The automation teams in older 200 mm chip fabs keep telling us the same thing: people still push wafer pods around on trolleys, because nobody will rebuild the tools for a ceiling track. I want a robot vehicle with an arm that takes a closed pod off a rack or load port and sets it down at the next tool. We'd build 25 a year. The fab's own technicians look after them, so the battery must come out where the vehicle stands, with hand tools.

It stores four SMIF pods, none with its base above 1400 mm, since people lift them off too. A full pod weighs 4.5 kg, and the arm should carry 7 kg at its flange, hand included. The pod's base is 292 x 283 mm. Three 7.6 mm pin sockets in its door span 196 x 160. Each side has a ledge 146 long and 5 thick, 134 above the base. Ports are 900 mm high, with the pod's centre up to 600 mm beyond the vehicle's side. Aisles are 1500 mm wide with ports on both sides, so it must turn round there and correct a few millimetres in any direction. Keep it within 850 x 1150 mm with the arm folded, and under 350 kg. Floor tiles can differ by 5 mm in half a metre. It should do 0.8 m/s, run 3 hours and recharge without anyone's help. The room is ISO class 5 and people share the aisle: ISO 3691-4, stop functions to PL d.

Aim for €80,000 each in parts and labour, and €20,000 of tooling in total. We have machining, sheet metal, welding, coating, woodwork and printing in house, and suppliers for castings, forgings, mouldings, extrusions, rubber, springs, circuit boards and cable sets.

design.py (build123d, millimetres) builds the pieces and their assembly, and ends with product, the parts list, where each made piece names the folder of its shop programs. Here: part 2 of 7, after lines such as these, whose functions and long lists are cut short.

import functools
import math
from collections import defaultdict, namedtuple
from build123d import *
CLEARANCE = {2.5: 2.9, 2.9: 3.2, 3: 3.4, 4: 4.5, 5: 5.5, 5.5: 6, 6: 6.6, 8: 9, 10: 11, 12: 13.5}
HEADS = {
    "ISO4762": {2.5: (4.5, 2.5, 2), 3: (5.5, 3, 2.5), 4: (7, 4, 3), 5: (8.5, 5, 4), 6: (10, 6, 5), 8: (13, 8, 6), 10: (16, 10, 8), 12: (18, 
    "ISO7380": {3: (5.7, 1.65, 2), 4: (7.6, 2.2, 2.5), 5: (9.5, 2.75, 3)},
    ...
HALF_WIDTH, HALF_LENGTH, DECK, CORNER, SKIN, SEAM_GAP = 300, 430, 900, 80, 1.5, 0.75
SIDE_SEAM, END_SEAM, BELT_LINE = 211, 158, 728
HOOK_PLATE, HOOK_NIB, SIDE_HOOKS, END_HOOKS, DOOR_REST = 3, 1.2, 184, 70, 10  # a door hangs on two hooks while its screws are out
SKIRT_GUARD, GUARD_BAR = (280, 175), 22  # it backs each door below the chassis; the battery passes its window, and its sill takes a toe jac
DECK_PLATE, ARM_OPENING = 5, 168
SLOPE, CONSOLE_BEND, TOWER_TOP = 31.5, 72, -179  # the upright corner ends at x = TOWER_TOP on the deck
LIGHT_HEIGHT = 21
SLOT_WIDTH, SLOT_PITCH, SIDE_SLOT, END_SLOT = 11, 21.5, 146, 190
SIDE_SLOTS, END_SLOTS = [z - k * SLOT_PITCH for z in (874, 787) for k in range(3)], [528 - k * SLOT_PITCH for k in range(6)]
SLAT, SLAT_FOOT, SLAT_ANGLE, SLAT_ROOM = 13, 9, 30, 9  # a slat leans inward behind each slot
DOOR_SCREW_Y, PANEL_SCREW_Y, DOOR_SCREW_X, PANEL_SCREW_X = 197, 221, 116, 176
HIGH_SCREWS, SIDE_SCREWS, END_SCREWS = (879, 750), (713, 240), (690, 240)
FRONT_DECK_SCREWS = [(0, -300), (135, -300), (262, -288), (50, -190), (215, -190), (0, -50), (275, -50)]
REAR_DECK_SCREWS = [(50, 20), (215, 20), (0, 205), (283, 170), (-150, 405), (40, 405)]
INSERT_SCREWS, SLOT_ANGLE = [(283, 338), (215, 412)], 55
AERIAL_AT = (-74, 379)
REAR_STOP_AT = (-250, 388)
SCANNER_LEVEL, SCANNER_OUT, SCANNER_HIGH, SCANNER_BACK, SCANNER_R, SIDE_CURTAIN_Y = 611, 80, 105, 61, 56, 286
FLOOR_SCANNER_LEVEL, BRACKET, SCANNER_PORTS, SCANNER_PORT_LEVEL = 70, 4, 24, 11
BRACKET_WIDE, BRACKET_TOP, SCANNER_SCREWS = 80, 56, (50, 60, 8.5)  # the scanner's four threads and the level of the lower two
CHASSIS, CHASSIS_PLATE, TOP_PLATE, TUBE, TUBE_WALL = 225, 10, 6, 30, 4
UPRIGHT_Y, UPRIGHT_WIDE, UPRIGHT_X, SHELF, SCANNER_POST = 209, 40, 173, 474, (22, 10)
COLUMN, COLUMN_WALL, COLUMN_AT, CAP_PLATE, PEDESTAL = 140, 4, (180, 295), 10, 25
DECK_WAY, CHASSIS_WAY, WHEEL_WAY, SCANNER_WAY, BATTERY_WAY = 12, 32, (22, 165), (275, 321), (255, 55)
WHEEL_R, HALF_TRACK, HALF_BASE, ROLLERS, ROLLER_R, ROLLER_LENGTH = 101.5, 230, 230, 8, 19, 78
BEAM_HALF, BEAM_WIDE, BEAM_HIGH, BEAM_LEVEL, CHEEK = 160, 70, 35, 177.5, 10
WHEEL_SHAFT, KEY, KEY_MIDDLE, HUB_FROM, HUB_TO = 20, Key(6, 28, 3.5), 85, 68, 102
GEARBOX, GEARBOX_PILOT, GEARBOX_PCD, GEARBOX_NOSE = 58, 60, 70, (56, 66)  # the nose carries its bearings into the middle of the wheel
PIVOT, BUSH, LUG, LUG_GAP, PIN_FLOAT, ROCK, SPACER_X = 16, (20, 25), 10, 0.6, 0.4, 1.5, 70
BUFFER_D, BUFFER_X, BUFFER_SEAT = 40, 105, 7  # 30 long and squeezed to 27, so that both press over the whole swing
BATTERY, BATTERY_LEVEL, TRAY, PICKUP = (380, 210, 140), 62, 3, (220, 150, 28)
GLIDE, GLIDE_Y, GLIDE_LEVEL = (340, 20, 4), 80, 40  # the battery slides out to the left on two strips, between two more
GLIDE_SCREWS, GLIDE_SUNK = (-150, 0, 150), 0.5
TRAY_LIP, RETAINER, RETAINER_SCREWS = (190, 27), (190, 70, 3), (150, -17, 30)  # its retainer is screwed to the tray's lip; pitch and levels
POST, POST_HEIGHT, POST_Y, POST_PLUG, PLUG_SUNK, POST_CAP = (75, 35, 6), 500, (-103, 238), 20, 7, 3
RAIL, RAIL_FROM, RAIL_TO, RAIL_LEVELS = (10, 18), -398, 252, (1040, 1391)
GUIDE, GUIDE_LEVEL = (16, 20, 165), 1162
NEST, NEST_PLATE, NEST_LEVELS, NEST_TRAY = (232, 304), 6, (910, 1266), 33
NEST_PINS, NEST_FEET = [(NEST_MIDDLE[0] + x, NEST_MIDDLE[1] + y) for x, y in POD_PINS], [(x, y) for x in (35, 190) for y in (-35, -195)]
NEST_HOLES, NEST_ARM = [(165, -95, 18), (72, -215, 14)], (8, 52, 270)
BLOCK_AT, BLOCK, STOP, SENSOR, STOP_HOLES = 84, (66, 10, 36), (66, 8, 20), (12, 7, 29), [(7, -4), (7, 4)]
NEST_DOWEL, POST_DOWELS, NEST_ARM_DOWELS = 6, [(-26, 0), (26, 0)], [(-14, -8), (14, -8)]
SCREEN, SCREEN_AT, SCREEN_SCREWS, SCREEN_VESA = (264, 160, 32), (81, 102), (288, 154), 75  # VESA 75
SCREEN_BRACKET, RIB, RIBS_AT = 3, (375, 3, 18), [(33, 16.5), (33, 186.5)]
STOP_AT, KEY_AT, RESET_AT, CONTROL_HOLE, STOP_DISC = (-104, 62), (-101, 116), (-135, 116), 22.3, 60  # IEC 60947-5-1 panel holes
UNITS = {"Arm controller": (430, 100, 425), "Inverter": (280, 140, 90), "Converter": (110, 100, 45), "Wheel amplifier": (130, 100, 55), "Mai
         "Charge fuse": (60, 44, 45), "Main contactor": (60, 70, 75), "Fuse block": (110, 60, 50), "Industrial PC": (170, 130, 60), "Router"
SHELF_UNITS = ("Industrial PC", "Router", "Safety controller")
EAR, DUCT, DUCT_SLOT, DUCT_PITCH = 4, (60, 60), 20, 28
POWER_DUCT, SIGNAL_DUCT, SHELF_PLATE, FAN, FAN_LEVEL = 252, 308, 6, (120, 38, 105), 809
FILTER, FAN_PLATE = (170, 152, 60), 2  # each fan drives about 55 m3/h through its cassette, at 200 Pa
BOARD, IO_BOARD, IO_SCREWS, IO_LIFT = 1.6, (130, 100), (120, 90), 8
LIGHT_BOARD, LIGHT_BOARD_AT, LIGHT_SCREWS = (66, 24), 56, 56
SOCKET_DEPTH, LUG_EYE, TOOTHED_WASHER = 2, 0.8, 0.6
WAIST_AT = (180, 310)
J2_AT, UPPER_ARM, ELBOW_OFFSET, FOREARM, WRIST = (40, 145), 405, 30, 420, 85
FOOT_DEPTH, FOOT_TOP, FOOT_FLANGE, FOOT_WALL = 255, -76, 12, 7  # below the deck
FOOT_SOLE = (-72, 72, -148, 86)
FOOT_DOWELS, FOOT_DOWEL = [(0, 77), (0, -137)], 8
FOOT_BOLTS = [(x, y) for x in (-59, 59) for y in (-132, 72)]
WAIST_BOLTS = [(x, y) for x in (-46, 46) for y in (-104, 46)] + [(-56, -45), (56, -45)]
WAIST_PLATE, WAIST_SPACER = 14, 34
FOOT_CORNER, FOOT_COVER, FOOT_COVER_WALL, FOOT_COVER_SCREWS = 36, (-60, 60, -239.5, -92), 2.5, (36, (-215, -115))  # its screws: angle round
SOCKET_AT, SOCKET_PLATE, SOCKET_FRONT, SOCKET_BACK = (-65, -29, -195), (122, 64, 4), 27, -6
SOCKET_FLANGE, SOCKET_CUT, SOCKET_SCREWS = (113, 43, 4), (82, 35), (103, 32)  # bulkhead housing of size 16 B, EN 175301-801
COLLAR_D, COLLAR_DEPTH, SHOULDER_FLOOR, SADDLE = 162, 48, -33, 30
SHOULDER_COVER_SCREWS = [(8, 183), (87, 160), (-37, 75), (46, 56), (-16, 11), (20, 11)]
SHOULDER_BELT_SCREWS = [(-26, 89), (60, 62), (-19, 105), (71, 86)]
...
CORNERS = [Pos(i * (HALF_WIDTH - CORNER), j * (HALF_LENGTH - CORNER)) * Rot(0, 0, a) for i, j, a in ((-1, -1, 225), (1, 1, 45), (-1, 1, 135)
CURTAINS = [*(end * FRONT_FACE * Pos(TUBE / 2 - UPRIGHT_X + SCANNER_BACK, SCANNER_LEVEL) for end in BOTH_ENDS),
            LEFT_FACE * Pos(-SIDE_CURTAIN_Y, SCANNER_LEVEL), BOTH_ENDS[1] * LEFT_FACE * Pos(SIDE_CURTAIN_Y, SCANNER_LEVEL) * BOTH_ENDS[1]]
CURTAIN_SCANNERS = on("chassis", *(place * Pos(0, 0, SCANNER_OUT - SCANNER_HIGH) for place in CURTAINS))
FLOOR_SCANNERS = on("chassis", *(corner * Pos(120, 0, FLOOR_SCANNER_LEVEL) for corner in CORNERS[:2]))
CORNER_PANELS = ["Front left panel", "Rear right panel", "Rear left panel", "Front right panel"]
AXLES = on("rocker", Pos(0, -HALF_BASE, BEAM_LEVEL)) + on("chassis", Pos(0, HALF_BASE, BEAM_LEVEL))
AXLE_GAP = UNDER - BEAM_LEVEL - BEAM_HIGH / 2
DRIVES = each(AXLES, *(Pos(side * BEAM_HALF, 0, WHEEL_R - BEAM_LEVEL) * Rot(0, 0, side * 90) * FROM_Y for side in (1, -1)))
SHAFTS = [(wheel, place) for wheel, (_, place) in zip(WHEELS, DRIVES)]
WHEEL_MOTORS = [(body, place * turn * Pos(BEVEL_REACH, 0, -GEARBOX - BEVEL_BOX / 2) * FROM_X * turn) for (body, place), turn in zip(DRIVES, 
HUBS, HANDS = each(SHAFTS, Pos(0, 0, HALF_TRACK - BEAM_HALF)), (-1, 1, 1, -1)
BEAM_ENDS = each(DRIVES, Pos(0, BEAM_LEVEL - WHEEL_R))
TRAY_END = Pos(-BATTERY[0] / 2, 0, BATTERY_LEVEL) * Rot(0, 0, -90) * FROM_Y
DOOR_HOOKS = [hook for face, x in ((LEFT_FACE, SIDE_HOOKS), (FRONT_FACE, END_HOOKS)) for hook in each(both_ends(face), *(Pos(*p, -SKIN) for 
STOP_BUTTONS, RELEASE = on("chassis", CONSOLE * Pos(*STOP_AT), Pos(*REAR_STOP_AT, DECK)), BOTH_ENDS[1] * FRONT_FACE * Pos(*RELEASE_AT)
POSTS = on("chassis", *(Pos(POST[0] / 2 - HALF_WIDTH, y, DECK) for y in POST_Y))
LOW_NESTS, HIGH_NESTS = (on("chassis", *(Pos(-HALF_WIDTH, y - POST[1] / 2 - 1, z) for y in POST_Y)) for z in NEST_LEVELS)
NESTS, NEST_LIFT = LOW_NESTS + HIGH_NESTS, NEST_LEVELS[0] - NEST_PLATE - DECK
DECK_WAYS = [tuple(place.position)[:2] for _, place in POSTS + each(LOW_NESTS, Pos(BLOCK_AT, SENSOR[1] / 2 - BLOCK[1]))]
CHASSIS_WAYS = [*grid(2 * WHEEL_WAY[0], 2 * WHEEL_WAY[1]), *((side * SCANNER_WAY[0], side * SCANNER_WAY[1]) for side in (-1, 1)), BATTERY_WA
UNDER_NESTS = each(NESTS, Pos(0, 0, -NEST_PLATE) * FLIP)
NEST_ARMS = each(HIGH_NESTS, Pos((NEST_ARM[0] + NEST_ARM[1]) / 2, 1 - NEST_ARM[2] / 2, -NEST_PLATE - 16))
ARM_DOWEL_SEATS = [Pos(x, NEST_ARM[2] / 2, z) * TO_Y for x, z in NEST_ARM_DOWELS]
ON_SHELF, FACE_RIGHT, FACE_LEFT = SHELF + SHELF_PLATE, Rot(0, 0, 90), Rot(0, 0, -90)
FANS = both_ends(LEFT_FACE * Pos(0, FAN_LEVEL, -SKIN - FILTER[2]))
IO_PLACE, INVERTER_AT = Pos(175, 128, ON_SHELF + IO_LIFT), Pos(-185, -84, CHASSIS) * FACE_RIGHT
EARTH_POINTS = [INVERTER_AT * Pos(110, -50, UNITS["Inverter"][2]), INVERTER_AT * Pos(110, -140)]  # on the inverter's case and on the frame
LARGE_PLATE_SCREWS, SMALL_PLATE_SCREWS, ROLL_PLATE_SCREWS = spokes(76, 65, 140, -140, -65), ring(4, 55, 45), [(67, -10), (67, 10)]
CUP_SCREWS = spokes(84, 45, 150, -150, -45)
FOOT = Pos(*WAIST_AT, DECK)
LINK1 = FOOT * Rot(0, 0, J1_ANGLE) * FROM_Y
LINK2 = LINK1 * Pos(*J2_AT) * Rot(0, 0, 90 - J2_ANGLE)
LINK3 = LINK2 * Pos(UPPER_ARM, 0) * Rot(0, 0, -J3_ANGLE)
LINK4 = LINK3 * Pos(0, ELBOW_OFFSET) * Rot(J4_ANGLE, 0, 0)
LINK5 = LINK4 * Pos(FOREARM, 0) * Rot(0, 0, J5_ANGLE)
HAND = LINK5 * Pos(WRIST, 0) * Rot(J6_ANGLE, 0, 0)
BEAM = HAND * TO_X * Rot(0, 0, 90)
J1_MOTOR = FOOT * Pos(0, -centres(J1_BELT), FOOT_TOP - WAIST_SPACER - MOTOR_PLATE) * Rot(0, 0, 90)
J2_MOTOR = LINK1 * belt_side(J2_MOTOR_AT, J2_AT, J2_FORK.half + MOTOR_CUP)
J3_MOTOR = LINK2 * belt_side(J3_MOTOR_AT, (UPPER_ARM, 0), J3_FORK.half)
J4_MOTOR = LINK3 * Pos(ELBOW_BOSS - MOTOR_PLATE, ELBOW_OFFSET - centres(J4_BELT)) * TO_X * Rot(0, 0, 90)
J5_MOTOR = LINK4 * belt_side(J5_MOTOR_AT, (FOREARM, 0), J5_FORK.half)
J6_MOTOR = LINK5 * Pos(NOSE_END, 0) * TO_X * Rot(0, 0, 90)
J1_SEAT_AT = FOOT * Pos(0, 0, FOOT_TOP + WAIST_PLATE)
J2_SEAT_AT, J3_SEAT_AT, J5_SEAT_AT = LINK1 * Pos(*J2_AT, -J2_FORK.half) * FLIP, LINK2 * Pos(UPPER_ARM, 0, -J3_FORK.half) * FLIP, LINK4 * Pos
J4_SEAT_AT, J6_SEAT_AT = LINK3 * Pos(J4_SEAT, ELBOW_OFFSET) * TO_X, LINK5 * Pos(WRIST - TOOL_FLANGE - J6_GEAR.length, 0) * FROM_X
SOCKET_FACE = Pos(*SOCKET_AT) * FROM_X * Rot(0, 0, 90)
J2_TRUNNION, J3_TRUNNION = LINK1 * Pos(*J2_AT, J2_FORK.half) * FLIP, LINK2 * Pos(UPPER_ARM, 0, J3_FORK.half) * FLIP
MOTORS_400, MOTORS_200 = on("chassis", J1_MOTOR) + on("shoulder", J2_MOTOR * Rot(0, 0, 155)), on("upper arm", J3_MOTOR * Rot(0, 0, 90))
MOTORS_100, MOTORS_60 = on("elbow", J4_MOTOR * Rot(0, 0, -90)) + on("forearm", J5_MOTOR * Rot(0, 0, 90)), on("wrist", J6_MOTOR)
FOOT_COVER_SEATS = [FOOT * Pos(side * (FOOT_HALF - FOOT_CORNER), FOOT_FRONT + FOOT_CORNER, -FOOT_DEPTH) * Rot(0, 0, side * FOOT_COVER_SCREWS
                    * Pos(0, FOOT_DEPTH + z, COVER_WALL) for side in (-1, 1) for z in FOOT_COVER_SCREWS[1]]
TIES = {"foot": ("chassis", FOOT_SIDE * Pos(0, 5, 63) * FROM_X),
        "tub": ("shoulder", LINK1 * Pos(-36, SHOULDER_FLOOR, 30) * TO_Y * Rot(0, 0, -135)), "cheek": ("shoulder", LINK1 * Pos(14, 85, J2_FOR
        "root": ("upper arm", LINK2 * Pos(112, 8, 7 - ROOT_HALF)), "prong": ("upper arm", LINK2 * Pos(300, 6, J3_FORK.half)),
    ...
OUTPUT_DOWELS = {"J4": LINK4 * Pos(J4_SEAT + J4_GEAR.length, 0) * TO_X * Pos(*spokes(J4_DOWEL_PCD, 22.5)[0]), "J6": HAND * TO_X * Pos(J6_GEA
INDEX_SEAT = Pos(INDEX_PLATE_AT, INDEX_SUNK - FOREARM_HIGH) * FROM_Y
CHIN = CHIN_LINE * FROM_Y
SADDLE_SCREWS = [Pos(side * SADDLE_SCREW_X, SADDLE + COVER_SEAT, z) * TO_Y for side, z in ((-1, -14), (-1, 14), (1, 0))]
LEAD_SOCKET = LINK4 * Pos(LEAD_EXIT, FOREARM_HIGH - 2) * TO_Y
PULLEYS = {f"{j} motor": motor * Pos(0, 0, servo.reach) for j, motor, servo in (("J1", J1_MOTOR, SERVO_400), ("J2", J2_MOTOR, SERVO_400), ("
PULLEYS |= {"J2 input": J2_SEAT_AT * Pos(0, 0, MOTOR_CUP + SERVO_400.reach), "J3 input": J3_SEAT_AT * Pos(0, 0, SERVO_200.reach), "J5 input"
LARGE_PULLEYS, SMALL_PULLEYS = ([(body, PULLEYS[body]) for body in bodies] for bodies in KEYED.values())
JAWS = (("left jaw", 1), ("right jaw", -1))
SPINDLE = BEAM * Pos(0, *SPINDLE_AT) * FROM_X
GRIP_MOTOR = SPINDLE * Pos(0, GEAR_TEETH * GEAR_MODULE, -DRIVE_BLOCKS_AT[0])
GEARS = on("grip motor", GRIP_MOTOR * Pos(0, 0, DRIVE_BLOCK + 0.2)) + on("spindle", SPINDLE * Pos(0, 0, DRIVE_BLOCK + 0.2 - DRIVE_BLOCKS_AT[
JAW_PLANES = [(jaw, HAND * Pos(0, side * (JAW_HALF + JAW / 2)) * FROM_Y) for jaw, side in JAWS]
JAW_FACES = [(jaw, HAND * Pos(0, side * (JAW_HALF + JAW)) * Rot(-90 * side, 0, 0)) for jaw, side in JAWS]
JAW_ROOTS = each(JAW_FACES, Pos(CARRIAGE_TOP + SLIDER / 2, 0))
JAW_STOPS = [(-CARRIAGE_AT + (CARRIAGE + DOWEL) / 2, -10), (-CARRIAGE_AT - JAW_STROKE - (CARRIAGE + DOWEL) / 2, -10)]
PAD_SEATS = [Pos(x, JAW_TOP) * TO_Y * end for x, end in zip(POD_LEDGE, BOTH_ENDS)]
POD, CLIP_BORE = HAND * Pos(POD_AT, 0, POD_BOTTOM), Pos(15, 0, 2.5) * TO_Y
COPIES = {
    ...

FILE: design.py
    "Brake lever": each(WHEEL_MOTORS, Pos(0, 0, -WHEEL_SERVO.stator - 0.7 * WHEEL_SERVO.brake)),
    "Wheel shaft": SHAFTS,
    "Wheel key": each(SHAFTS, key_seat(KEY, WHEEL_SHAFT, KEY_MIDDLE)),
    "Right-hand wheel hub": [hub for hub, hand in zip(HUBS, HANDS) if hand > 0],
    "Left-hand wheel hub": [hub for hub, hand in zip(HUBS, HANDS) if hand < 0],
    "Wheel roller": [(wheel, hub * roller_place(k, hand)) for (wheel, hub), hand in zip(HUBS, HANDS) for k in range(ROLLERS)],
    "Battery tray": on("chassis", Pos(0, 0, BATTERY_LEVEL)),
    "Glide strip": each(both_ends(Pos(0, 0, BATTERY_LEVEL)), Pos(0, GLIDE_Y, GLIDE[2] / 2), Pos(0, BATTERY[1] / 2 + 5 - GLIDE[2] / 2, GLIDE_LEVEL) * FROM_Y),
    "Clinch nut": on("chassis", *(TRAY_END * Pos(*p, -TRAY) * FLIP for p in pairs(RETAINER_SCREWS[0] / 2, RETAINER_SCREWS[1:2]))),
    "Battery retainer": on("chassis", TRAY_END),
    "Front left panel": on("chassis", Pos()),
    "Front right panel": on("chassis", Pos()),
    "Rear left panel": on("chassis", Pos()),
    "Rear right panel": on("chassis", Pos()),
    "Side door": both_ends(LEFT_FACE * Pos(0, 0, -SKIN)),
    "End door": both_ends(FRONT_FACE * Pos(0, 0, -SKIN)),
    "Door hook": each(DOOR_HOOKS, Pos(-HOOK_PLATE / 2, 0) * TO_X),
    "Vent panel": both_ends(LEFT_FACE * Pos(0, 0, -SKIN)),
    "Side slat": each(both_ends(LEFT_FACE), *(Pos(0, z - SLOT_WIDTH / 2, -SKIN) for z in SIDE_SLOTS)),
    "End slat": each(both_ends(FRONT_FACE), *(Pos(0, z - SLOT_WIDTH / 2, -SKIN) for z in END_SLOTS)),
    "Side filter": FANS,
    "End filter": both_ends(FRONT_FACE * Pos(0, 470, -SKIN - SLAT_ROOM)),
    "Rear hood": on("chassis", Pos()),
    "Hood corner": on("chassis", Pos()),
    "Hood cheek": on("chassis", TOWER_EDGE * Rot(0, 0, -90) * FROM_Y),
    "Console": on("chassis", CONSOLE),
    "Console rib": on("chassis", *(CONSOLE * Pos(*p, -SKIN - RIB[2] / 2) for p in RIBS_AT)),
    "Front deck": on("chassis", Pos(0, 0, FRAME_TOP)),
    "Rear deck": on("chassis", Pos(0, 0, FRAME_TOP)),
    "Deck insert": on("chassis", Pos(0, 0, FRAME_TOP)),
    "Scanner": CURTAIN_SCANNERS + FLOOR_SCANNERS,
    "End bezel": on("chassis", *CURTAINS[:2]),
    "Side bezel": on("chassis", *CURTAINS[2:]),
    "Scanner bracket": each(FLOOR_SCANNERS, Pos(-SCANNER_BACK, 0)),
    "Bracket gusset": each(FLOOR_SCANNERS, *(Pos(-SCANNER_BACK, y) * FROM_Y for y in (BRACKET - BRACKET_WIDE / 2, BRACKET_WIDE / 2))),
    "Light lens": on("chassis", *(corner * Pos(0, 0, BELT_LINE) for corner in CORNERS)),
    "Post": POSTS,
    "Post plug": each(POSTS, Pos(0, 0, PLUG_SUNK)),
    "Post dowel": each(POSTS, *(Pos(*p, -DECK_PLATE - TOP_PLATE) for p in POST_DOWELS)),
    "Post cap": each(POSTS, Pos(0, 0, POST_HEIGHT)),
    "Guard rail": on("chassis", *(Pos(-HALF_WIDTH - RAIL[0] / 2, (RAIL_FROM + RAIL_TO) / 2, z) for z in RAIL_LEVELS)),
    "Pod guide": each(POSTS, Pos((POST[0] + GUIDE[0]) / 2, -5, GUIDE_LEVEL + GUIDE[2] / 2 - DECK)),
    "Lower nest plate": each(LOW_NESTS, Pos(0, 0, -NEST_PLATE)),
    "Upper nest plate": each(HIGH_NESTS, Pos(0, 0, -NEST_PLATE)),
    "Nest spacer": each(LOW_NESTS, *(Pos(*p, -NEST_PLATE - NEST_LIFT) for p in NEST_FEET)),
    "Nest arm": NEST_ARMS,
    "Nest dowel": each(NEST_ARMS, *(seat * Pos(0, 0, POST[2]) * FLIP for seat in ARM_DOWEL_SEATS)),
    "Nest tray": each(HIGH_NESTS, Pos(0, 0, -NEST_PLATE - 32 - SKIN)),
    "Nest pin": each(NESTS, *(Pos(*p) for p in NEST_PINS)),
    "Sensor block": each(NESTS, Pos(BLOCK_AT, 0) * FROM_Y),
    "Nest stop": each(NESTS, Pos(BLOCK_AT, STOP[1] / 2 - NEST[1], STOP[2] / 2)),
    "Pod sensor": each(NESTS, Pos(BLOCK_AT, SENSOR[1] / 2 - BLOCK[1], SENSOR[2] / 2)),
    "Battery": on("chassis", Pos(0, 0, BATTERY_LEVEL + GLIDE[2])),
    "Charging pickup": on("chassis", Pos(0, 0, BATTERY_LEVEL - TRAY - PICKUP[2])),
    "Earthing strap": each(AXLES[1:], Pos(0, 20, -BEAM_HIGH / 2) * FACE_LEFT),
    "Main fuse": on("chassis", Pos(165, 125, CHASSIS)),
    "Charge fuse": on("chassis", Pos(218, -75, UNDER) * FACE_LEFT * FLIP),
    "Main contactor": on("chassis", Pos(165, 0, CHASSIS)),
    "Fuse block": on("chassis", Pos(150, -126, CHASSIS) * FACE_LEFT),
    "Inverter": on("chassis", INVERTER_AT),
    "Toothed washer": on("chassis", *EARTH_POINTS),
    "Converter": on("chassis", Pos(-175, 165, CHASSIS) * FACE_RIGHT),
    "Wheel amplifier": on("chassis", Pos(-140, 335, CHASSIS), Pos(25, 335, CHASSIS)),
    "Arm controller": on("chassis", Pos(0, -295, CHASSIS)),
    "Power duct": on("chassis", Pos(0, 0, CHASSIS)),
    "Shelf": on("chassis", Pos(0, 0, SHELF)),
    "Signal duct": on("chassis", Pos(0, 0, ON_SHELF)),
    "Industrial PC": on("chassis", Pos(-180, -70, ON_SHELF) * FACE_RIGHT),
    "Router": on("chassis", Pos(-170, 98, ON_SHELF) * FACE_RIGHT),
    "Safety controller": on("chassis", Pos(175, -56, ON_SHELF) * FACE_LEFT),
    "Distribution board": on("chassis", IO_PLACE),
    "Board spacer": on("chassis", *(IO_PLACE * Pos(*p, -IO_LIFT) for p in grid(*IO_SCREWS))),
    "Light board": on("chassis", *(corner * Pos(LIGHT_BOARD_AT - BOARD, 0, BELT_LINE - LIGHT_HEIGHT / 2) * FACE_RIGHT * FROM_Y for corner in CORNERS)),
    "Fan plate": each(FANS, Pos(0, 0, -FAN_PLATE)),
    "Fan": each(FANS, Pos(0, 0, -FAN_PLATE - FAN[1])),
    "Screen": on("chassis", CONSOLE * Pos(*SCREEN_AT)),
    "Screen glass": on("chassis", CONSOLE * Pos(*SCREEN_AT, 0.5)),
    "Screen bracket": on("chassis", CONSOLE * Pos(*SCREEN_AT, -SKIN)),
    "Stop disc": STOP_BUTTONS,
    "Stop button body": each(STOP_BUTTONS, Pos(0, 0, 1)),
    "Stop button head": each(STOP_BUTTONS, Pos(0, 0, 11)),
    "Key switch": on("chassis", CONSOLE * Pos(*KEY_AT)),
    "Reset button": on("chassis", CONSOLE * Pos(*RESET_AT)),
    "Release button": on("chassis", RELEASE),
    "Ring nut": on("chassis", *(CONSOLE * Pos(*p, -SKIN - 6) for p in (STOP_AT, KEY_AT, RESET_AT)), Pos(*REAR_STOP_AT, FRAME_TOP - TOP_PLATE - 6), RELEASE * Pos(0, 0, -SKIN - 6)),
    "Aerial": on("chassis", Pos(*AERIAL_AT, DECK)),
    "Foot": on("chassis", FOOT),
    "Foot cover": on("chassis", FOOT),
    "Foot dowel": on("chassis", *(FOOT * Pos(*p, -FOOT_DEPTH - 16) for p in FOOT_DOWELS)),
    "Waist plate": on("chassis", FOOT * Pos(0, 0, FOOT_TOP)),
    "Waist spacer": on("chassis", *(J1_MOTOR * Pos(*p, MOTOR_PLATE) for p in LARGE_PLATE_SCREWS)),
    "Socket plate": on("chassis", FOOT * SOCKET_FACE),
    "Arm socket": on("chassis", FOOT * SOCKET_FACE * Pos(0, 0, SOCKET_PLATE[2])),
    "Shoulder": on("shoulder", LINK1),
    "Shoulder cover": on("shoulder", LINK1),
    "Shoulder belt cover": on("shoulder", LINK1),
    "Saddle": on("shoulder", LINK1),
    "Saddle gasket": on("shoulder", LINK1),
    "Upper arm": on("upper arm", LINK2),
    "Upper arm cover": on("upper arm", LINK2),
    "Upper arm belt cover": on("upper arm", LINK2),
    "Upper arm lid": on("upper arm", LINK2 * Pos(0, 0, ROOT_HALF - ARM_LID_SUNK)),
    "Elbow": on("elbow", LINK3),
    "Elbow cap": on("elbow", LINK3),
    "Elbow gasket": on("elbow", *(LINK3 * Pos(0, 0, z) for z in (ELBOW_CHEEK - GASKET_GAP, GASKET_GAP - ELBOW_CHEEK - GASKET))),
    "Elbow lid": on("elbow", LINK3 * CHIN),
    "Forearm": on("forearm", LINK4),
    "Forearm cover": on("forearm", LINK4),
    "Forearm belt cover": on("forearm", LINK4),
    "Forearm plug": on("forearm", LINK4 * Pos(FOREARM_CROTCH, 0) * TO_X),
    "Wrist": on("wrist", LINK5),
    "Wrist ring": on("wrist", J6_MOTOR),
    "Tool flange": on("hand", HAND * TO_X),
    "J2 trunnion": on("shoulder", J2_TRUNNION),
    "J3 trunnion": on("upper arm", J3_TRUNNION),
    "J5 trunnion": on("forearm", LINK4 * Pos(FOREARM, 0, J5_FORK.half) * FLIP),
    "Tie mount": list(TIES.values()),
    "Tie post": on("elbow", J4_MOTOR * Pos(TIE_POST_AT, 0) * FLIP) + on("forearm", LINK4 * Pos(*FOREARM_POST)),
    "Lead socket": on("forearm", LEAD_SOCKET),
    "Index plate": on("forearm", LINK4 * INDEX_SEAT),
    "Output dowel": each(zip(("forearm", "hand"), OUTPUT_DOWELS.values()), Pos(0, 0, -OUTPUT_DOWEL[1] / 2)),
    "J1 liner": on("shoulder", LINK1 * Pos(0, SHOULDER_FLOOR) * FROM_Y),
    "J2 liner": on("shoulder", J2_TRUNNION),
    "J3 liner": on("upper arm", J3_TRUNNION),
    "J4 liner": on("forearm", LINK4 * Pos(J4_SEAT + J4_GEAR.length + 8, 0) * FROM_X),
    "J5 liner": on("wrist", LINK5),
    "Large motor plate": on("chassis", J1_MOTOR) + on("upper arm", J3_MOTOR),
    "Motor cup": on("shoulder", J2_MOTOR),
    "Small motor plate": on("forearm", J5_MOTOR),
    "Roll motor plate": on("elbow", J4_MOTOR),
    "Servo 400 W stator": MOTORS_400,
    "Servo 400 W brake": MOTORS_400,
    "Servo 400 W encoder": MOTORS_400,
    "Servo 400 W rotor": on("J1 motor", J1_MOTOR) + on("J2 motor", J2_MOTOR),
    "Servo 200 W stator": MOTORS_200,
    "Servo 200 W brake": MOTORS_200,
    "Servo 200 W encoder": MOTORS_200,
    "Servo 200 W rotor": on("J3 motor", J3_MOTOR),
    "Servo 100 W stator": MOTORS_100,
    "Servo 100 W brake": MOTORS_100,
    "Servo 100 W encoder": MOTORS_100,
    "Servo 100 W rotor": on("J4 motor", J4_MOTOR) + on("J5 motor", J5_MOTOR),
    "Servo 60 W stator": MOTORS_60,
    "Servo 60 W brake": MOTORS_60,
    "Servo 60 W encoder": MOTORS_60,
    "Servo 60 W rotor": on("J6 motor", J6_MOTOR),
    "J1 reducer housing": on("chassis", J1_SEAT_AT),
    "J1 reducer output": on("shoulder", J1_SEAT_AT),
    "J1 wave generator": on("J1 input", J1_SEAT_AT),
    "J2 reducer housing": on("shoulder", J2_SEAT_AT),
    "J2 reducer output": on("upper arm", J2_SEAT_AT),
    "J2 wave generator": on("J2 input", J2_SEAT_AT),
    "J3 reducer housing": on("upper arm", J3_SEAT_AT),
    "J3 reducer output": on("elbow", J3_SEAT_AT),
    "J3 wave generator": on("J3 input", J3_SEAT_AT),
    "J4 reducer housing": on("elbow", J4_SEAT_AT),
    "J4 reducer output": on("forearm", J4_SEAT_AT),
    "J4 wave generator": on("J4 input", J4_SEAT_AT),
    "J5 reducer housing": on("forearm", J5_SEAT_AT),
    "J5 reducer output": on("wrist", J5_SEAT_AT),
    "J5 wave generator": on("J5 input", J5_SEAT_AT),
    "J6 reducer housing": on("wrist", J6_SEAT_AT),
    "J6 reducer output": on("hand", J6_SEAT_AT),
    "J6 wave generator": on("J6 motor", J6_MOTOR * Pos(0, 0, NOSE_RING) * FLIP),
    "J1 seal": on("shoulder", J1_SEAT_AT * Pos(0, 0, J1_GEAR.length - PILOT) * FLIP),
    "J2 seal": on("upper arm", J2_SEAT_AT * Pos(0, 0, PILOT - J2_GEAR.length)),
    "J3 seal": on("elbow", J3_SEAT_AT * Pos(0, 0, PILOT - J3_GEAR.length)),
    "J4 seal": on("forearm", J4_SEAT_AT * Pos(0, 0, J4_GEAR.length - PILOT) * FLIP),
    "J5 seal": on("wrist", J5_SEAT_AT * Pos(0, 0, PILOT - J5_GEAR.length)),
    "J2 bearing outer ring": on("upper arm", LINK2 * Pos(0, 0, ROOT_HALF - BEARING_WIDTH)),
    "J2 bearing inner ring": on("shoulder", LINK2 * Pos(0, 0, ROOT_HALF - BEARING_WIDTH)),
    "J3 bearing outer ring": on("elbow", LINK3 * Pos(0, 0, ELBOW_HALF - BEARING_WIDTH)),
    "J3 bearing inner ring": on("upper arm", LINK3 * Pos(0, 0, ELBOW_HALF - BEARING_WIDTH)),
    "J5 bearing outer ring": on("wrist", LINK5 * Pos(0, 0, WRIST_HALF - BEARING_WIDTH)),
    "J5 bearing inner ring": on("forearm", LINK5 * Pos(0, 0, WRIST_HALF - BEARING_WIDTH)),
    "Pulley 24": LARGE_PULLEYS[:1],
    "Pulley 20": [LARGE_PULLEYS[1], LARGE_PULLEYS[4]],
    "Pulley 28": LARGE_PULLEYS[2:3],
    "Pulley 36": on("J1 input", J1_SEAT_AT * Pos(0, 0, -J1_GEAR.tail) * FLIP),
    "Pulley 16": LARGE_PULLEYS[3:4],
    "Pulley 30": SMALL_PULLEYS,
    "Pulley 40": on("J4 input", J4_SEAT_AT * Pos(0, 0, -J4_GEAR.tail) * FLIP),
    "Large pulley key": each(LARGE_PULLEYS, pulley_key_seat(5)),
    "Small pulley key": each(SMALL_PULLEYS, pulley_key_seat(3)),
    "Large pulley washer": each(LARGE_PULLEYS, Pos(0, 0, TOOTH[5].face)),
    "Small pulley washer": each(SMALL_PULLEYS, Pos(0, 0, TOOTH[3].face)) + on("J6 motor", J6_MOTOR * Pos(0, 0, SERVO_60.reach + WAVE_HUB)),
    "J1 belt": on("chassis", PULLEYS["J1 motor"]),
    "J2 belt": on("shoulder", PULLEYS["J2 motor"]),
    "J3 belt": on("upper arm", PULLEYS["J3 motor"]),
    "J4 belt": on("elbow", PULLEYS["J4 motor"] * Pos(0, 0, 0.25)),
    "J5 belt": on("forearm", PULLEYS["J5 motor"]),
    "Hand beam": on("hand", BEAM),

    "Centring plug": on("hand", BEAM),
    "Flange dowel": on("hand", BEAM * Pos(0, TOOL_PCD / 2, -6)),
    "Jaw stop": on("hand", *(BEAM * Pos(*p, 1) for p in JAW_STOPS)),
    "Hand rail": on("hand", *(BEAM * end * Pos(HAND_RAIL_AT, 0, HAND_BEAM[3]) for end in BOTH_ENDS)),
    "Hand carriage": [(jaw, BEAM * Pos(side * CARRIAGE_AT, 0, HAND_BEAM[3])) for jaw, side in JAWS],
    "Left slider": on("left jaw", BEAM),
    "Right slider": on("right jaw", BEAM),
    "Jaw": each(JAW_PLANES, Pos(0, 0, -JAW / 2)),
    "Jaw dowel": each(JAW_ROOTS, *(Pos(*p, -JAW_DOWEL[1]) for p in grid(0, JAW_DOWELS))),
    "Jaw pad": each([(jaw, plane * Pos(0, 0, side * PAD_INSET)) for (jaw, plane), (_, side) in zip(JAW_PLANES, JAWS)], *PAD_SEATS),
    "Jaw sensor": [(jaw, HAND * Pos(JAW_SENSOR_AT[0], side * (JAW_HALF + JAW + 4), JAW_SENSOR_AT[1])) for jaw, side in JAWS],
    "Jaw cover": [(jaw, face * Pos(JAW_COVER_AT[0], -side * JAW_COVER_AT[1])) for (jaw, face), (_, side) in zip(JAW_FACES, JAWS)],
    "Jaw clip": [(jaw, face * Pos(JAW_CLIP_AT[0], -side * JAW_CLIP_AT[1]) * Rot(0, 0, -90 * side)) for (jaw, face), (_, side) in zip(JAW_FACES, JAWS)],
    "Drive block": on("hand", *(SPINDLE * Pos(0, 0, -x) for x in DRIVE_BLOCKS_AT)),
    "Lead screw": on("spindle", SPINDLE * Pos(0, 0, -SPINDLE_HALF)),
    "Lead nut": [(jaw, BEAM * Pos(side * (CARRIAGE_AT - 16), *SPINDLE_AT) * Rot(0, 90 * side, 0)) for jaw, side in JAWS],
    "Grip gear": GEARS,
    "Grip motor": on("hand", GRIP_MOTOR),
    "Grip motor shaft": on("grip motor", GRIP_MOTOR),
    "Hand hood": on("hand", BEAM),
    "Hood back": on("hand", BEAM * Pos(0, 0, HAND_BEAM[3] - 2)),
    "Camera": on("hand", BEAM),
    "Hand box": on("hand", BEAM * Pos(110, -44) * Rot(0, 180, 0)),
    "Pod shell": on("pod", POD),
    "Pod door": on("pod", POD),
    "Pod handle": on("pod", *(HAND * Pos((POD_LEDGE[0] + POD_LEDGE[1]) / 2, 0, POD_LEDGE[2]) * end * Pos(0, -POD_SHELL[1] / 2) * FROM_Y for end in BOTH_ENDS)),
}

# Screwed joints: screw, seats of the heads, pattern, grip, pieces passed, piece tapped
SCREWED = {
    "pedestal": Screwed("ISO4762 M8x25", on("chassis", Pos(*COLUMN_AT, CAP_LEVEL + CAP_PLATE + 15)), grid(96, 96), 15, ["Pedestal"], "Column cap", sunk=PEDESTAL - 15),
    "cheek": Screwed("ISO4762 M12x30", each(BEAM_ENDS, Pos(0, 0, CHEEK)), grid(46, 0), CHEEK, ["Axle cheek"], ("Rocker beam", "Rear beam")),
    "wheel drive": Screwed("ISO4762 M6x20", each(DRIVES, Pos(0, 0, CHEEK)), ring(4, GEARBOX_PCD, 45), CHEEK, ["Axle cheek"], "Wheel gearbox"),
    "shaft end": Screwed("ISO4762 M8x14", each(COPIES["End washer"][:4], Pos(0, 0, 2)), [(0, 0)], 2.5, [], "Wheel shaft"),
    "rocker pin": Screwed("ISO4762 M8x14", each(COPIES["End washer"][4:], Pos(0, 0, 2)), [(0, 0)], 2, [], "Rocker pin"),
    "rear axle": Screwed("ISO4762 M8x45", on("chassis", Pos(0, HALF_BASE, CHASSIS)), grid(2 * SPACER_X, 40), CHASSIS_PLATE + AXLE_GAP, ["Chassis plate", "Axle spacer"], "Rear beam"),
    "buffer": Screwed("ISO4762 M8x20", on("chassis", Pos(0, -HALF_BASE, CHASSIS)), grid(2 * BUFFER_X, 0), CHASSIS_PLATE, ["Chassis plate"], "Rocker buffer"),
    "battery tray": Screwed("ISO4762 M6x12", on("chassis", Pos(0, 0, UNDER - TRAY) * FLIP), grid(160, BATTERY[1] + 56) + grid(320, BATTERY[1] + 56), TRAY, ["Battery tray"], "Chassis plate"),
    "corner sides": Screwed("ISO7380 M4x8", both_ends(LEFT_FACE), pairs(PANEL_SCREW_Y, SIDE_SCREWS), SKIN, CORNER_PANELS, "Side upright"),
    "corner ends": Screwed("ISO7380 M4x8", both_ends(FRONT_FACE), pairs(PANEL_SCREW_X, END_SCREWS), SKIN, CORNER_PANELS, "End rail"),
    "hoods": Screwed("ISO7380 M4x8", both_ends(LEFT_FACE), pairs(PANEL_SCREW_Y, HIGH_SCREWS), SKIN, ["Rear hood", "Hood corner", "Console"], "Side upright"),
    "side doors": Screwed("PANEL M4x8", both_ends(LEFT_FACE), pairs(DOOR_SCREW_Y, HIGH_SCREWS + SIDE_SCREWS), SKIN, ["Side door", "Vent panel"], "Side upright"),
    "end doors": Screwed("PANEL M4x8", both_ends(FRONT_FACE), pairs(DOOR_SCREW_X, END_SCREWS), SKIN, ["End door"], "End rail"),
    "deck": Screwed("ISO10642 M4x12", on("chassis", Pos(0, 0, DECK)), FRONT_DECK_SCREWS + REAR_DECK_SCREWS + INSERT_SCREWS, DECK_PLATE, ["Front deck", "Rear deck", "Deck insert"], "Top plate"),
    "front scanners": Screwed("ISO4762 M5x40", each(CURTAIN_SCANNERS[:2], Pos(-SCANNER_BACK - TUBE, 0, SCANNER_SCREWS[2]) * FROM_X), grid(0, SCANNER_SCREWS[1]), TUBE, ["End upright"], "Scanner"),
    "side scanners": Screwed("ISO4762 M5x20", each(CURTAIN_SCANNERS[2:], Pos(-SCANNER_BACK - SCANNER_POST[1], 0, SCANNER_SCREWS[2]) * FROM_X), grid(0, SCANNER_SCREWS[1]), SCANNER_POST[1], ["Scanner post"], "Scanner"),
    "floor scanners": Screwed("ISO4762 M5x14", each(FLOOR_SCANNERS, Pos(-SCANNER_BACK - BRACKET, 0, SCANNER_SCREWS[2] + SCANNER_SCREWS[0] / 2) * FROM_X), grid(*SCANNER_SCREWS[:2]), BRACKET, ["Scanner bracket"], "Scanner"),
    "scanner brackets": Screwed("ISO4762 M6x12", each(FLOOR_SCANNERS, Pos(-SCANNER_BACK - 33, 0, UNDER - FLOOR_SCANNER_LEVEL - BRACKET) * FLIP), grid(26, 50), BRACKET, ["Scanner bracket"], "Chassis plate", deep=11),
    "posts": Screwed("ISO4762 M6x30", each(POSTS, Pos(0, 0, -DECK_PLATE - TOP_PLATE) * FLIP), grid(29, 0), DECK_PLATE + TOP_PLATE + PLUG_SUNK, ["Top plate", "Front deck", "Rear deck"], "Post plug", deep=22),
    "post caps": Screwed("ISO4026 M3x6", each(POSTS, Pos(10, 0.1 - POST[1] / 2, POST_HEIGHT - 5) * FROM_Y), [(0, 0)], -0.1, [], "Post", deep=POST[2] + 1),
    "guard rails": Screwed("ISO10642 M5x16", on("chassis", LEFT_FACE * Pos(0, 0, RAIL[0])), [(-y, z) for y in POST_Y for z in RAIL_LEVELS], RAIL[0], ["Guard rail"], "Post"),
    "pod guides": Screwed("ISO10642 M4x20", each(COPIES["Pod guide"], Pos(GUIDE[0] / 2, 0) * TO_X), grid(120, 0), GUIDE[0], ["Pod guide"], "Post"),
    "lower nests": Screwed("ISO10642 M4x20", LOW_NESTS, NEST_FEET, NEST_LEVELS[0] - FRAME_TOP, ["Lower nest plate", "Front deck", "Rear deck"], "Top plate"),
    "nest arms": Screwed("ISO4762 M6x20", each(COPIES["Nest arm"], Pos(0, NEST_ARM[2] / 2 + POST[2], 6) * TO_Y), grid(24, 0), POST[2], ["Post"], "Nest arm"),
    "upper nests": Screwed("ISO10642 M4x12", each(COPIES["Nest arm"], Pos(0, 0, 16 + NEST_PLATE)), grid(26, 180), NEST_PLATE, ["Upper nest plate"], "Nest arm"),
    "nest trays": Screwed("ISO7380 M4x8", each(COPIES["Nest arm"], Pos(0, 0, -16 - SKIN) * FLIP), grid(0, 180), SKIN, ["Nest tray"], "Nest arm"),
    "nest pins": Screwed("ISO10642 M3x12", UNDER_NESTS, [(x, -y) for x, y in NEST_PINS], NEST_PLATE, ["Lower nest plate", "Upper nest plate"], "Nest pin"),
    "sensor blocks": Screwed("ISO10642 M3x12", each(UNDER_NESTS, Pos(BLOCK_AT, BLOCK[1] / 2)), grid(46, 0), NEST_PLATE, ["Lower nest plate", "Upper nest plate"], "Sensor block"),
    "nest stops": Screwed("ISO10642 M3x12", each(UNDER_NESTS, Pos(BLOCK_AT, NEST[1] - 4.5)), grid(26, 0), NEST_PLATE, ["Lower nest plate", "Upper nest plate"], "Nest stop"),
    "pod sensors": Screwed("ISO10642 M3x8", each(NESTS, Pos(BLOCK_AT, 0, 20) * TO_Y), [(0, 0)], BLOCK[1] - SENSOR[1], ["Sensor block"], "Pod sensor", deep=5.5),
    "glide strips": Screwed("ISO10642 M3x8", each(COPIES["Glide strip"], Pos(0, 0, GLIDE[2] / 2 - GLIDE_SUNK)), [(x, 0) for x in GLIDE_SCREWS], GLIDE[2] - GLIDE_SUNK, [], "Battery tray"),
    "battery": Screwed("ISO4762 M6x12", each(COPIES["Battery retainer"], Pos(0, 0, RETAINER[2])), pairs(RETAINER_SCREWS[0] / 2, RETAINER_SCREWS[2:]), RETAINER[2], ["Battery retainer"], "Battery"),
    "battery retainer": Screwed("ISO4762 M6x12", each(COPIES["Clinch nut"], FLIP * Pos(0, 0, TRAY + RETAINER[2])), [(0, 0)], RETAINER[2], ["Battery retainer"], "Clinch nut"),
    "pickup": Screwed("ISO10642 M4x12", on("chassis", Pos(0, 0, BATTERY_LEVEL)), grid(180, 60), TRAY, ["Battery tray"], "Charging pickup"),
    "earthing strap": Screwed("ISO7380 M4x12", each(COPIES["Earthing strap"], Pos(0, 0, -3.5) * FLIP), [(0, 0)], 3.5, ["Earthing strap"], "Rear beam"),
    "earth": Screwed("ISO4762 M5x10", on("chassis", *(place * Pos(0, 0, TOOTHED_WASHER + LUG_EYE) for place in EARTH_POINTS)), [(0, 0)], TOOTHED_WASHER + LUG_EYE, [], ("Inverter", "Chassis plate"), deep=11),
    # The units on the shelf stand over its bearers: their screws end inside it
    **{name: Screwed("ISO4762 M4x8" if name in SHELF_UNITS else "ISO4762 M4x10", each(COPIES[name], Pos(0, 0, EAR)), grid(width + 14, (depth - 20) * (width > 250)), EAR, [name],
                     ("Chassis plate", "Shelf"), deep=11) for name, (width, depth, _) in UNITS.items()},
    **{name: Screwed("ISO7380 M4x8", each(COPIES[name], Pos(0, 0, 2)), grid(0, 180), 2, [name], ("Chassis plate", "Shelf"), deep=11) for name in ("Power duct", "Signal duct")},
    "shelf": Screwed("ISO7380 M4x12", on("chassis", Pos(0, 0, ON_SHELF)), grid(506, 348), SHELF_PLATE, ["Shelf"], "Shelf bearer"),
    "distribution board": Screwed("ISO4762 M3x14", on("chassis", IO_PLACE * Pos(0, 0, BOARD)), grid(*IO_SCREWS), BOARD + IO_LIFT, [], "Shelf"),
    "light boards": Screwed("TAPPING 2.9x9.5", each(COPIES["Light board"], FLIP), grid(LIGHT_SCREWS, 0), BOARD, [], "Light lens"),
    "fans": Screwed("TAPPING 5.5x16", FANS, grid(FAN[2], FAN[2]), FAN_PLATE, ["Fan plate"], "Fan"),
    "fan plates": Screwed("ISO7380 M4x8", each(COPIES["Fan plate"], Pos(0, 0, FILTER[2] - TUBE) * FLIP), grid(2 * UPRIGHT_Y, 80), FAN_PLATE, ["Fan plate"], "Side upright"),
    "screen": Screwed("ISO7380 M4x8", each(COPIES["Screen"], Pos(0, 0, SKIN - SCREEN_BRACKET - SCREEN[2]) * FLIP), grid(SCREEN_VESA, SCREEN_VESA), SCREEN_BRACKET, ["Screen bracket"], "Screen"),
    "screen bracket": Screwed("ISO7380 M3x6", COPIES["Screen"], grid(*SCREEN_SCREWS), SKIN, ["Console"], "Screen bracket"),
    "foot": Screwed("ISO4762 M12x30", on("chassis", FOOT * Pos(0, 0, FOOT_FLANGE - 1 - FOOT_DEPTH)), FOOT_BOLTS, FOOT_FLANGE - 1, ["Foot"], "Pedestal", sunk=1, deep=29),
    "foot cover": Screwed("ISO7380 M3x8", on("chassis", *FOOT_COVER_SEATS), [(0, 0)], COVER_WALL, ["Foot cover"], "Foot", sunk=FOOT_COVER_WALL - COVER_WALL, deep=9),
    "waist plate": Screwed("ISO4762 M6x16", on("chassis", FOOT * Pos(0, 0, FOOT_TOP + 7)), WAIST_BOLTS, 7, ["Waist plate"], "Foot", sunk=WAIST_PLATE - 7, deep=15),
    "socket plate": Screwed("ISO4762 M4x10", each(COPIES["Socket plate"], Pos(0, 0, SOCKET_PLATE[2])), grid(90, 52), SOCKET_PLATE[2], ["Socket plate"], "Foot", deep=8),
    "arm socket": Screwed("ISO4762 M4x10", each(COPIES["Arm socket"], Pos(0, 0, SOCKET_FLANGE[2])), grid(*SOCKET_SCREWS), SOCKET_FLANGE[2], ["Arm socket"], "Socket plate"),
    "J1 housing": Screwed("ISO4762 M4x16", on("chassis", J1_SEAT_AT * Pos(0, 0, J1_GEAR.thick)), ring(12, J1_GEAR.pcd), J1_GEAR.thick, ["J1 reducer housing"], "Waist plate"),
    "J2 housing": Screwed("ISO4762 M4x16", on("shoulder", J2_SEAT_AT * Pos(0, 0, J2_GEAR.thick)), ring(16, J2_GEAR.pcd), J2_GEAR.thick, ["J2 reducer housing"], "Shoulder"),
    "J3 housing": Screwed("ISO4762 M3x14", on("upper arm", J3_SEAT_AT * Pos(0, 0, J3_GEAR.thick)), ring(12, J3_GEAR.pcd), J3_GEAR.thick, ["J3 reducer housing"], "Upper arm"),
    "J4 housing": Screwed("ISO4762 M3x12", on("elbow", J4_SEAT_AT * Pos(0, 0, J4_GEAR.thick)), ring(8, J4_GEAR.pcd), J4_GEAR.thick, ["J4 reducer housing"], "Elbow"),
    "J5 housing": Screwed("ISO4762 M3x12", on("forearm", J5_SEAT_AT * Pos(0, 0, J5_GEAR.thick)), ring(6, J5_GEAR.pcd), J5_GEAR.thick, ["J5 reducer housing"], "Forearm", deep=10),
    "J6 housing": Screwed("ISO4762 M3x16", on("wrist", J6_SEAT_AT * FLIP), ring(6, J6_GEAR.pcd, 30), NOSE_RING, ["J6 reducer housing", "Wrist ring"], "Wrist"),
    "J1 output": Screwed("ISO4762 M4x14", on("shoulder", LINK1 * Pos(0, SHOULDER_FLOOR) * TO_Y), ring(12, J1_GEAR.output_pcd), 8, ["Shoulder"], "J1 reducer output"),
    "J2 output": Screwed("ISO4762 M6x16", on("upper arm", LINK2 * Pos(0, 0, J2_GEAR.length - J2_FORK.half + 7)), ring(12, J2_GEAR.output_pcd), 7, ["Upper arm"], "J2 reducer output"),
    "J3 output": Screwed("ISO4762 M5x12", on("elbow", LINK3 * Pos(0, 0, J3_GEAR.length - J3_FORK.half + 5)), ring(10, J3_GEAR.output_pcd), 5, ["Elbow"], "J3 reducer output"),
    "J4 output": Screwed("ISO4762 M3x14", on("forearm", LINK4 * Pos(J4_SEAT + J4_GEAR.length + 8, 0) * TO_X), ring(8, J4_GEAR.output_pcd), 8, ["Forearm"], "J4 reducer output"),
    "J5 output": Screwed("ISO4762 M3x6", on("wrist", LINK5 * Pos(0, 0, J5_GEAR.length - J5_FORK.half + 2.5)), ring(10, J5_GEAR.output_pcd), 2.5, ["Wrist"], "J5 reducer output"),
    "J6 output": Screwed("ISO4762 M2.5x10", on("hand", HAND * Pos(-4, 0) * TO_X), ring(8, J6_GEAR.output_pcd, 22.5), TOOL_FLANGE - 4, ["Tool flange"], "J6 reducer output", sunk=4),
    **{f"{j} trunnion": Screwed(f"{head} M3x8", each(COPIES[f"{j} trunnion"], FLIP * Pos(0, 0, TRUNNION_FLANGE)), ring(4, fork.pcd, 45), TRUNNION_FLANGE, [f"{j} trunnion"], link)
       for j, fork, link, head in (("J2", J2_FORK, "Shoulder", "ISO4762"), ("J3", J3_FORK, "Upper arm", "ISO4762"), ("J5", J5_FORK, "Forearm", "ISO10642"))},
    "400 W motor": Screwed("ISO10642 M4x10", each(MOTORS_400, Pos(0, 0, MOTOR_PLATE)), ring(4, SERVO_400.pcd, 45), MOTOR_PLATE, ["Large motor plate", "Motor cup"], "Servo 400 W stator"),
    "200 W motor": Screwed("ISO10642 M4x10", each(MOTORS_200, Pos(0, 0, MOTOR_PLATE)), ring(4, SERVO_200.pcd, 45), MOTOR_PLATE, [], "Servo 200 W stator"),
    "100 W motor": Screwed("ISO10642 M3x8", each(MOTORS_100, Pos(0, 0, MOTOR_PLATE)), ring(4, SERVO_100.pcd, 45), MOTOR_PLATE, ["Small motor plate", "Roll motor plate"], "Servo 100 W stator"),
    "60 W motor": Screwed("ISO10642 M3x10", each(MOTORS_60, Pos(0, 0, NOSE_RING - J6_GEAR.thick)), ring(4, SERVO_60.pcd, 45), NOSE_RING - J6_GEAR.thick, ["Wrist ring"], "Servo 60 W stator"),
    "J1 motor plate": Screwed("ISO4762 M3x45", on("chassis", J1_MOTOR * FLIP), LARGE_PLATE_SCREWS, MOTOR_PLATE + WAIST_SPACER, [], "Waist plate"),
    "J2 motor plate": Screwed("ISO4762 M3x10", on("shoulder", J2_MOTOR * Pos(0, 0, MOTOR_PLATE - MOTOR_CUP)), CUP_SCREWS, MOTOR_PLATE, [], "Shoulder", deep=10),
    "J3 motor plate": Screwed("ISO4762 M3x10", on("upper arm", J3_MOTOR * Pos(0, 0, MOTOR_PLATE)), LARGE_PLATE_SCREWS, MOTOR_PLATE, [], "Upper arm"),
    "J4 motor plate": Screwed("ISO4762 M4x10", on("elbow", J4_MOTOR * FLIP), ROLL_PLATE_SCREWS, MOTOR_PLATE, [], "Elbow"),
    "J5 motor plate": Screwed("ISO4762 M3x10", on("forearm", J5_MOTOR * Pos(0, 0, MOTOR_PLATE)), SMALL_PLATE_SCREWS, MOTOR_PLATE, [], "Forearm", deep=8),
    "J1 pulley": Screwed("ISO4762 M3x8", each(COPIES["Pulley 36"], Pos(0, 0, RING_WEB)), ring(6, J1_GEAR.end_pcd), RING_WEB, ["Pulley 36"], "J1 wave generator"),
    "J4 pulley": Screwed("ISO4762 M3x8", each(COPIES["Pulley 40"], Pos(0, 0, RING_WEB)), ring(3, J4_GEAR.end_pcd), RING_WEB, ["Pulley 40"], "J4 wave generator"),
    "large pulleys": Screwed("ISO7380 M4x8", each(COPIES["Large pulley washer"], Pos(0, 0, PULLEY_WASHER)), [(0, 0)], PULLEY_WASHER + SHAFT_SHORT, [],
                             ("Servo 400 W rotor", "Servo 200 W rotor", "J2 wave generator", "J3 wave generator")),
    "small pulleys": Screwed("ISO7380 M3x8", each(COPIES["Small pulley washer"], Pos(0, 0, PULLEY_WASHER)), [(0, 0)], PULLEY_WASHER + SHAFT_SHORT, [], ("Servo 100 W rotor", "J5 wave generator", "Servo 60 W rotor")),
    "elbow top": Screwed("ISO7380 M4x6", on("elbow", *(LINK3 * Pos(x, ELBOW_OFFSET + ELBOW_R - sunk, z) * TO_Y for x, z, sunk in ELBOW_TOP_SCREWS)), [(0, 0)], 0, [], "Elbow", deep=9),
    "index plate": Screwed("ISO7380 M3x6", each(COPIES["Index plate"], Pos(0, 0, INDEX_PLATE[2])), grid(0, INDEX_SCREWS), INDEX_PLATE[2], ["Index plate"], "Forearm"),
    "tie mounts": Screwed("ISO7380 M3x6", each(TIES.values(), Pos(0, 0, 2)), [(-7, 0)], 2, ["Tie mount"],
                          ("Foot", "Shoulder", "Upper arm", "Forearm", "Hand beam", "Chassis plate", "Rocker beam", "Rear beam", "Shelf bearer", "Battery tray"), sunk=TIE_MOUNT - 2),
    "shoulder cover": Screwed("ISO4762 M4x14", on("shoulder", LINK1 * Pos(0, 0, J2_FORK.half + 8)), SHOULDER_COVER_SCREWS, 8, ["Shoulder cover"], "Shoulder", sunk=20, deep=10),
    "shoulder belt cover": Screwed("ISO4762 M3x10", on("shoulder", LINK1 * Pos(0, 0, -J2_FORK.half - COVER_SEAT) * FLIP), [(x, -y) for x, y in SHOULDER_BELT_SCREWS], COVER_SEAT, ["Shoulder belt cover"], "Shoulder", sunk=36),
    "saddle": Screwed("ISO4762 M4x10", on("shoulder", *(LINK1 * seat for seat in SADDLE_SCREWS)), [(0, 0)], COVER_SEAT - 0.5, ["Saddle"], "Shoulder", sunk=20),
    "upper arm cover": Screwed("ISO4762 M4x14", on("upper arm", LINK2 * Pos(0, 0, J3_FORK.half + 8)), UPPER_COVER_SCREWS, 8, ["Upper arm cover"], "Upper arm", sunk=20),
    "upper arm belt cover": Screwed("ISO4762 M3x10", on("upper arm", LINK2 * Pos(0, 0, -J3_FORK.half - COVER_SEAT) * FLIP), [(x, -y) for x, y in UPPER_BELT_SCREWS], COVER_SEAT, ["Upper arm belt cover"], "Upper arm", sunk=30),
    "upper arm lid": Screwed("ISO7380 M3x6", each(COPIES["Upper arm lid"], Pos(0, 0, 1.5)), ARM_LID_SCREWS, 1.5, ["Upper arm lid"], "Upper arm"),
    "elbow cap": Screwed("ISO4762 M3x8", on("elbow", LINK3 * Pos(ELBOW_BACK - 2, 0) * FROM_X), ELBOW_CAP_SCREWS, 2, ["Elbow cap"], "Elbow", sunk=30),
    "elbow lid": Screwed("ISO7380 M3x6", each(COPIES["Elbow lid"], Pos(0, 0, ELBOW_LID[2])), grid(*ELBOW_LID_SCREWS), ELBOW_LID[2], ["Elbow lid"], "Elbow"),
    "forearm cover": Screwed("ISO4762 M3x6", on("forearm", LINK4 * Pos(0, 0, J5_FORK.half + 1.5)), FOREARM_COVER_SCREWS, 1.5, ["Forearm cover"], "Forearm", sunk=20),
    "forearm belt cover": Screwed("ISO4762 M3x6", on("forearm", LINK4 * Pos(0, 0, -J5_FORK.half - 1.5) * FLIP), FOREARM_COVER_SCREWS, 1.5, ["Forearm belt cover"], "Forearm", sunk=20),
    "hand": Screwed("ISO4762 M5x16", on("hand", BEAM * Pos(0, 0, HAND_BEAM[3])), ring(4, TOOL_PCD, 45), HAND_BEAM[3], ["Hand beam"], "Tool flange", deep=12),
    "hand rails": Screwed("ISO4762 M3x10", each(COPIES["Hand rail"], Pos(0, 0, 3.5)), [(x, 0) for x in (-30, -5, 20)], 3.5, ["Hand rail"], "Hand beam", sunk=4.5, deep=9),
    "sliders": Screwed("ISO4762 M3x8", each(COPIES["Hand carriage"], Pos(0, 0, CARRIAGE_TOP - HAND_BEAM[3] + 4.5)), grid(15, 20), 4.5, ["Left slider", "Right slider"], "Hand carriage", sunk=SLIDER - 4.5, deep=4.5),
    "jaws": Screwed("ISO4762 M4x14", JAW_ROOTS, grid(0, JAW_SCREWS), JAW, ["Jaw"], ("Left slider", "Right slider")),
    "jaw pads": Screwed("ISO4762 M3x10", each(each(JAW_PLANES, *PAD_SEATS), Pos(0, 0, 4)), [(x, 0) for x in PAD_SCREWS], 4, ["Jaw pad"], "Jaw", sunk=POD_LEDGE[2] - JAW_TOP - 4),
    "jaw sensors": Screwed("ISO4762 M3x12", [(jaw, place * Pos(5, side * 4, 2) * Rot(-90 * side, 0, 0)) for (jaw, place), (_, side) in zip(COPIES["Jaw sensor"], JAWS)], [(0, 0)], 8, ["Jaw sensor"], "Jaw", deep=7),
    "jaw covers": Screwed("ISO7380 M3x6", each(COPIES["Jaw cover"], Pos(0, 0, JAW_COVER[2])), grid(*JAW_COVER_SCREWS), JAW_COVER[2], ["Jaw cover"], "Jaw", deep=7),
    "jaw clips": Screwed("ISO7380 M3x6", each(COPIES["Jaw clip"], Pos(0, 0, 1.5)), [(0, 0)], 1.5, ["Jaw clip"], "Jaw", deep=7),
    "drive blocks": Screwed("ISO4762 M3x30", each(COPIES["Drive block"], Pos(12, 0, DRIVE_BLOCK / 2) * TO_X), grid(0, 16), 24, ["Drive block"], "Hand beam", deep=9),
    "grip motor": Screwed("ISO10642 M3x10", on("hand", GRIP_MOTOR * Pos(0, 0, DRIVE_BLOCK)), ring(2, GRIP_MOTOR_PCD), DRIVE_BLOCK, ["Drive block"], "Grip motor"),
    "grip gears": Screwed("ISO4026 M3x4", each(GEARS, Pos(SPINDLE_D / 2 + 3.98, 0, GEAR_WIDTH + GEAR_HUB / 2) * TO_X), [(0, 0)], -0.52, [], "Grip gear", deep=6),
    "hand hood": Screwed("ISO4762 M3x8", on("hand", BEAM * Pos(0, 6, HAND_BEAM[3] + 2.5)), grid(80, 0), 2.5, ["Hand hood"], "Hand beam", deep=9),
    "camera": Screwed("ISO4762 M4x14", on("hand", BEAM * Pos(0, -14, HAND_BEAM[3] + 7)), grid(56, 0), 7, ["Camera"], "Hand beam"),
    "hand box": Screwed("ISO10642 M4x16", on("hand", BEAM * Pos(110, -14, HAND_BEAM[3])), grid(30, 0), HAND_BEAM[3], ["Hand beam"], "Hand box"),
}


def make_screw(screw):
    standard, d, length = screw_size(screw)
    head, height, key = HEADS[standard][d]
    tip = [(d, 0.12 * d - length), (0.76 * d, -length), (0, -length)]
    top = 0 if standard in ("ISO10642", "ISO4026") else height
    with BuildPart() as part:
        if standard == "ISO10642":
            turned((0, 0), (head, 0), (d, -height), *tip)
        elif standard == "ISO4026":
            turned((0, 0), (d, 0), *tip)
        elif standard == "ISO7380":
            turned((0, height), (0.45 * head, height), (0.9 * head, 0.4 * height), (head, 0.15 * height), (head, 0), (d, 0), *tip)
        else:
            turned((0, height), (head - 0.2 * d, height), (head, height - 0.1 * d), (head, 0), (d, 0), *tip)
        with BuildSketch(Plane.XY.offset(top)):
            RegularPolygon(key / 2, 6, major_radius=False)
        extrude(amount=-0.55 * (height or d), mode=CUT)
    return part.part

def plate(name, sketch, thickness, *windows):
    """A flat piece on z = 0 with its windows and screw holes."""
    with BuildPart() as part:
        extrude(sketch, amount=thickness)
        for window in windows:
            extrude(window, amount=thickness, mode=CUT)
        screw_holes(name, part)
    return part.part


def deburred(sheet, thickness, edge):
    """Breaks the edges of outline and windows, on both faces of the sheet."""
    with BuildPart() as part:
        add(sheet)
        if edge:
            rims = [e for face in part.faces() if face.area > thickness / 2 * sum(e.length for e in face.edges()) for e in face.edges()]
            chamfer([e for e in rims if rims.count(e) == 1 and not e.is_closed], edge)
    return part.part


def dowel(d, length):
    with BuildPart() as part:
        disc(d + 0.012, 0, length)  # m6
        chamfer(part.edges().filter_by(GeomType.CIRCLE), d / 10)
    return part.part


def parallel_key(key):
    with BuildPart() as part:
        extrude(key_outline(key), amount=key.width)
    return part.part


def sleeve(bore, d, length):
    with BuildPart() as part:
        disc(d, 0, length)
        Hole(bore / 2)
    return part.part


# ---------------------------------------------------------------- frame

def box_tube(name, width, depth, wall, length):
    with BuildPart() as part:
        with BuildSketch():
            RectangleRounded(width, depth, wall + 1)
            RectangleRounded(width - 2 * wall, depth - 2 * wall, 1, mode=CUT)
        extrude(amount=length)
        screw_holes(name, part)
    return part.part


def bar(name, length, width, height, rounded_along=None):
    with BuildPart() as part:
        Box(length, width, height)
        if rounded_along:
            fillet(part.edges().filter_by(rounded_along), 2)
        screw_holes(name, part)
    return part.part


def body_plan(inset=0):
    return oblong(inset - HALF_WIDTH, HALF_WIDTH - inset, inset - HALF_LENGTH, HALF_LENGTH - inset, CORNER - inset)


def deck_plan(inset, level):
    """The plan above the console, at that height."""
    x, y, tower = HALF_WIDTH - inset, HALF_LENGTH - inset, TOWER_TOP + 0.5 - inset
    brow = (level - BELT_LINE) * math.tan(math.radians(SLOPE)) - HALF_LENGTH + 1.5 * inset
    return outline((-x, -y, CORNER - inset), (tower, -y, 2), (tower, brow, 2), (x, brow, CORNER - inset), (x, y, CORNER - inset), (-x, y, CORNER - inset))


def deck_cable_holes():
    return [circle(DECK_WAY, *p) for p in DECK_WAYS]


def post_dowel_places():
    return [tuple(place.position)[:2] for _, place in COPIES["Post dowel"]]


def deck_holes():
    return deck_cable_holes() + [circle(CLEARANCE[NEST_DOWEL], *p) for p in post_dowel_places()]


def grommet(d, length, grip):
    """A flanged sleeve, squeezed in its hole."""
    with BuildPart() as part:
        turned((d - 3, -1.5), (d + 4, -1.5), (d + 4, 0), (d + 0.6, 0), (d + 0.6, grip - 1), (d - 0.2, grip), (d - 0.2, length), (d - 3, length))
    return part.part


def make_chassis_plate():
    return plate("Chassis plate", body_plan(SKIN + 0.5), CHASSIS_PLATE, *(circle(CHASSIS_WAY, *p) for p in CHASSIS_WAYS))


def make_top_plate():
    _, x1, y0, y1 = FOOT_SOLE
    windows = [Pos(*WAIST_AT) * oblong(SOCKET_AT[0] - SOCKET_PLATE[2] - SOCKET_FRONT - 3, x1 + 14, y0 - 2, y1 + 2, 16), oblong(20, 250, -170, -5, 20), oblong(-200, -20, 45, 170, 20), oblong(-90, -20, -280, -20, 20)]
    with BuildPart() as part:
        add(plate("Top plate", deck_plan(SKIN + 1, FRAME_TOP), TOP_PLATE, *windows, circle(CONTROL_HOLE, *REAR_STOP_AT), *deck_cable_holes()))
        holes("Top plate", "ream", NEST_DOWEL, TOP_PLATE, *((*p, TOP_PLATE) for p in post_dowel_places()))
        holes("Top plate", "tap", 8, TOP_PLATE + 1, (*AERIAL_AT, TOP_PLATE))
    return part.part


def make_pedestal():
    with BuildPart() as part:
        add(plate("Pedestal", oblong(*FOOT_SOLE, 16), PEDESTAL))
        holes("Pedestal", "ream", FOOT_DOWEL, PEDESTAL, *((*p, PEDESTAL) for p in FOOT_DOWELS))
    return part.part


def make_rocker_lug():
    top = UNDER - BEAM_LEVEL
    with BuildPart() as part:
        extrude(outline((-45, top), (-18, -20, 14), (18, -20, 14), (45, top)), amount=LUG)
        holes("Rocker lug", "ream", PIVOT, LUG, (0, 0, LUG))
    return part.part


def make_skirt_guard():
    half, drop = SKIRT_GUARD[0] / 2, SKIRT_GUARD[1]
    return plate("Skirt guard", outline((-half, 0), (-half, -drop, 15), (half, -drop, 15), (half, 0)), CHASSIS_PLATE, oblong(GUARD_BAR - half, half - GUARD_BAR, GUARD_BAR - drop, 20, 10))
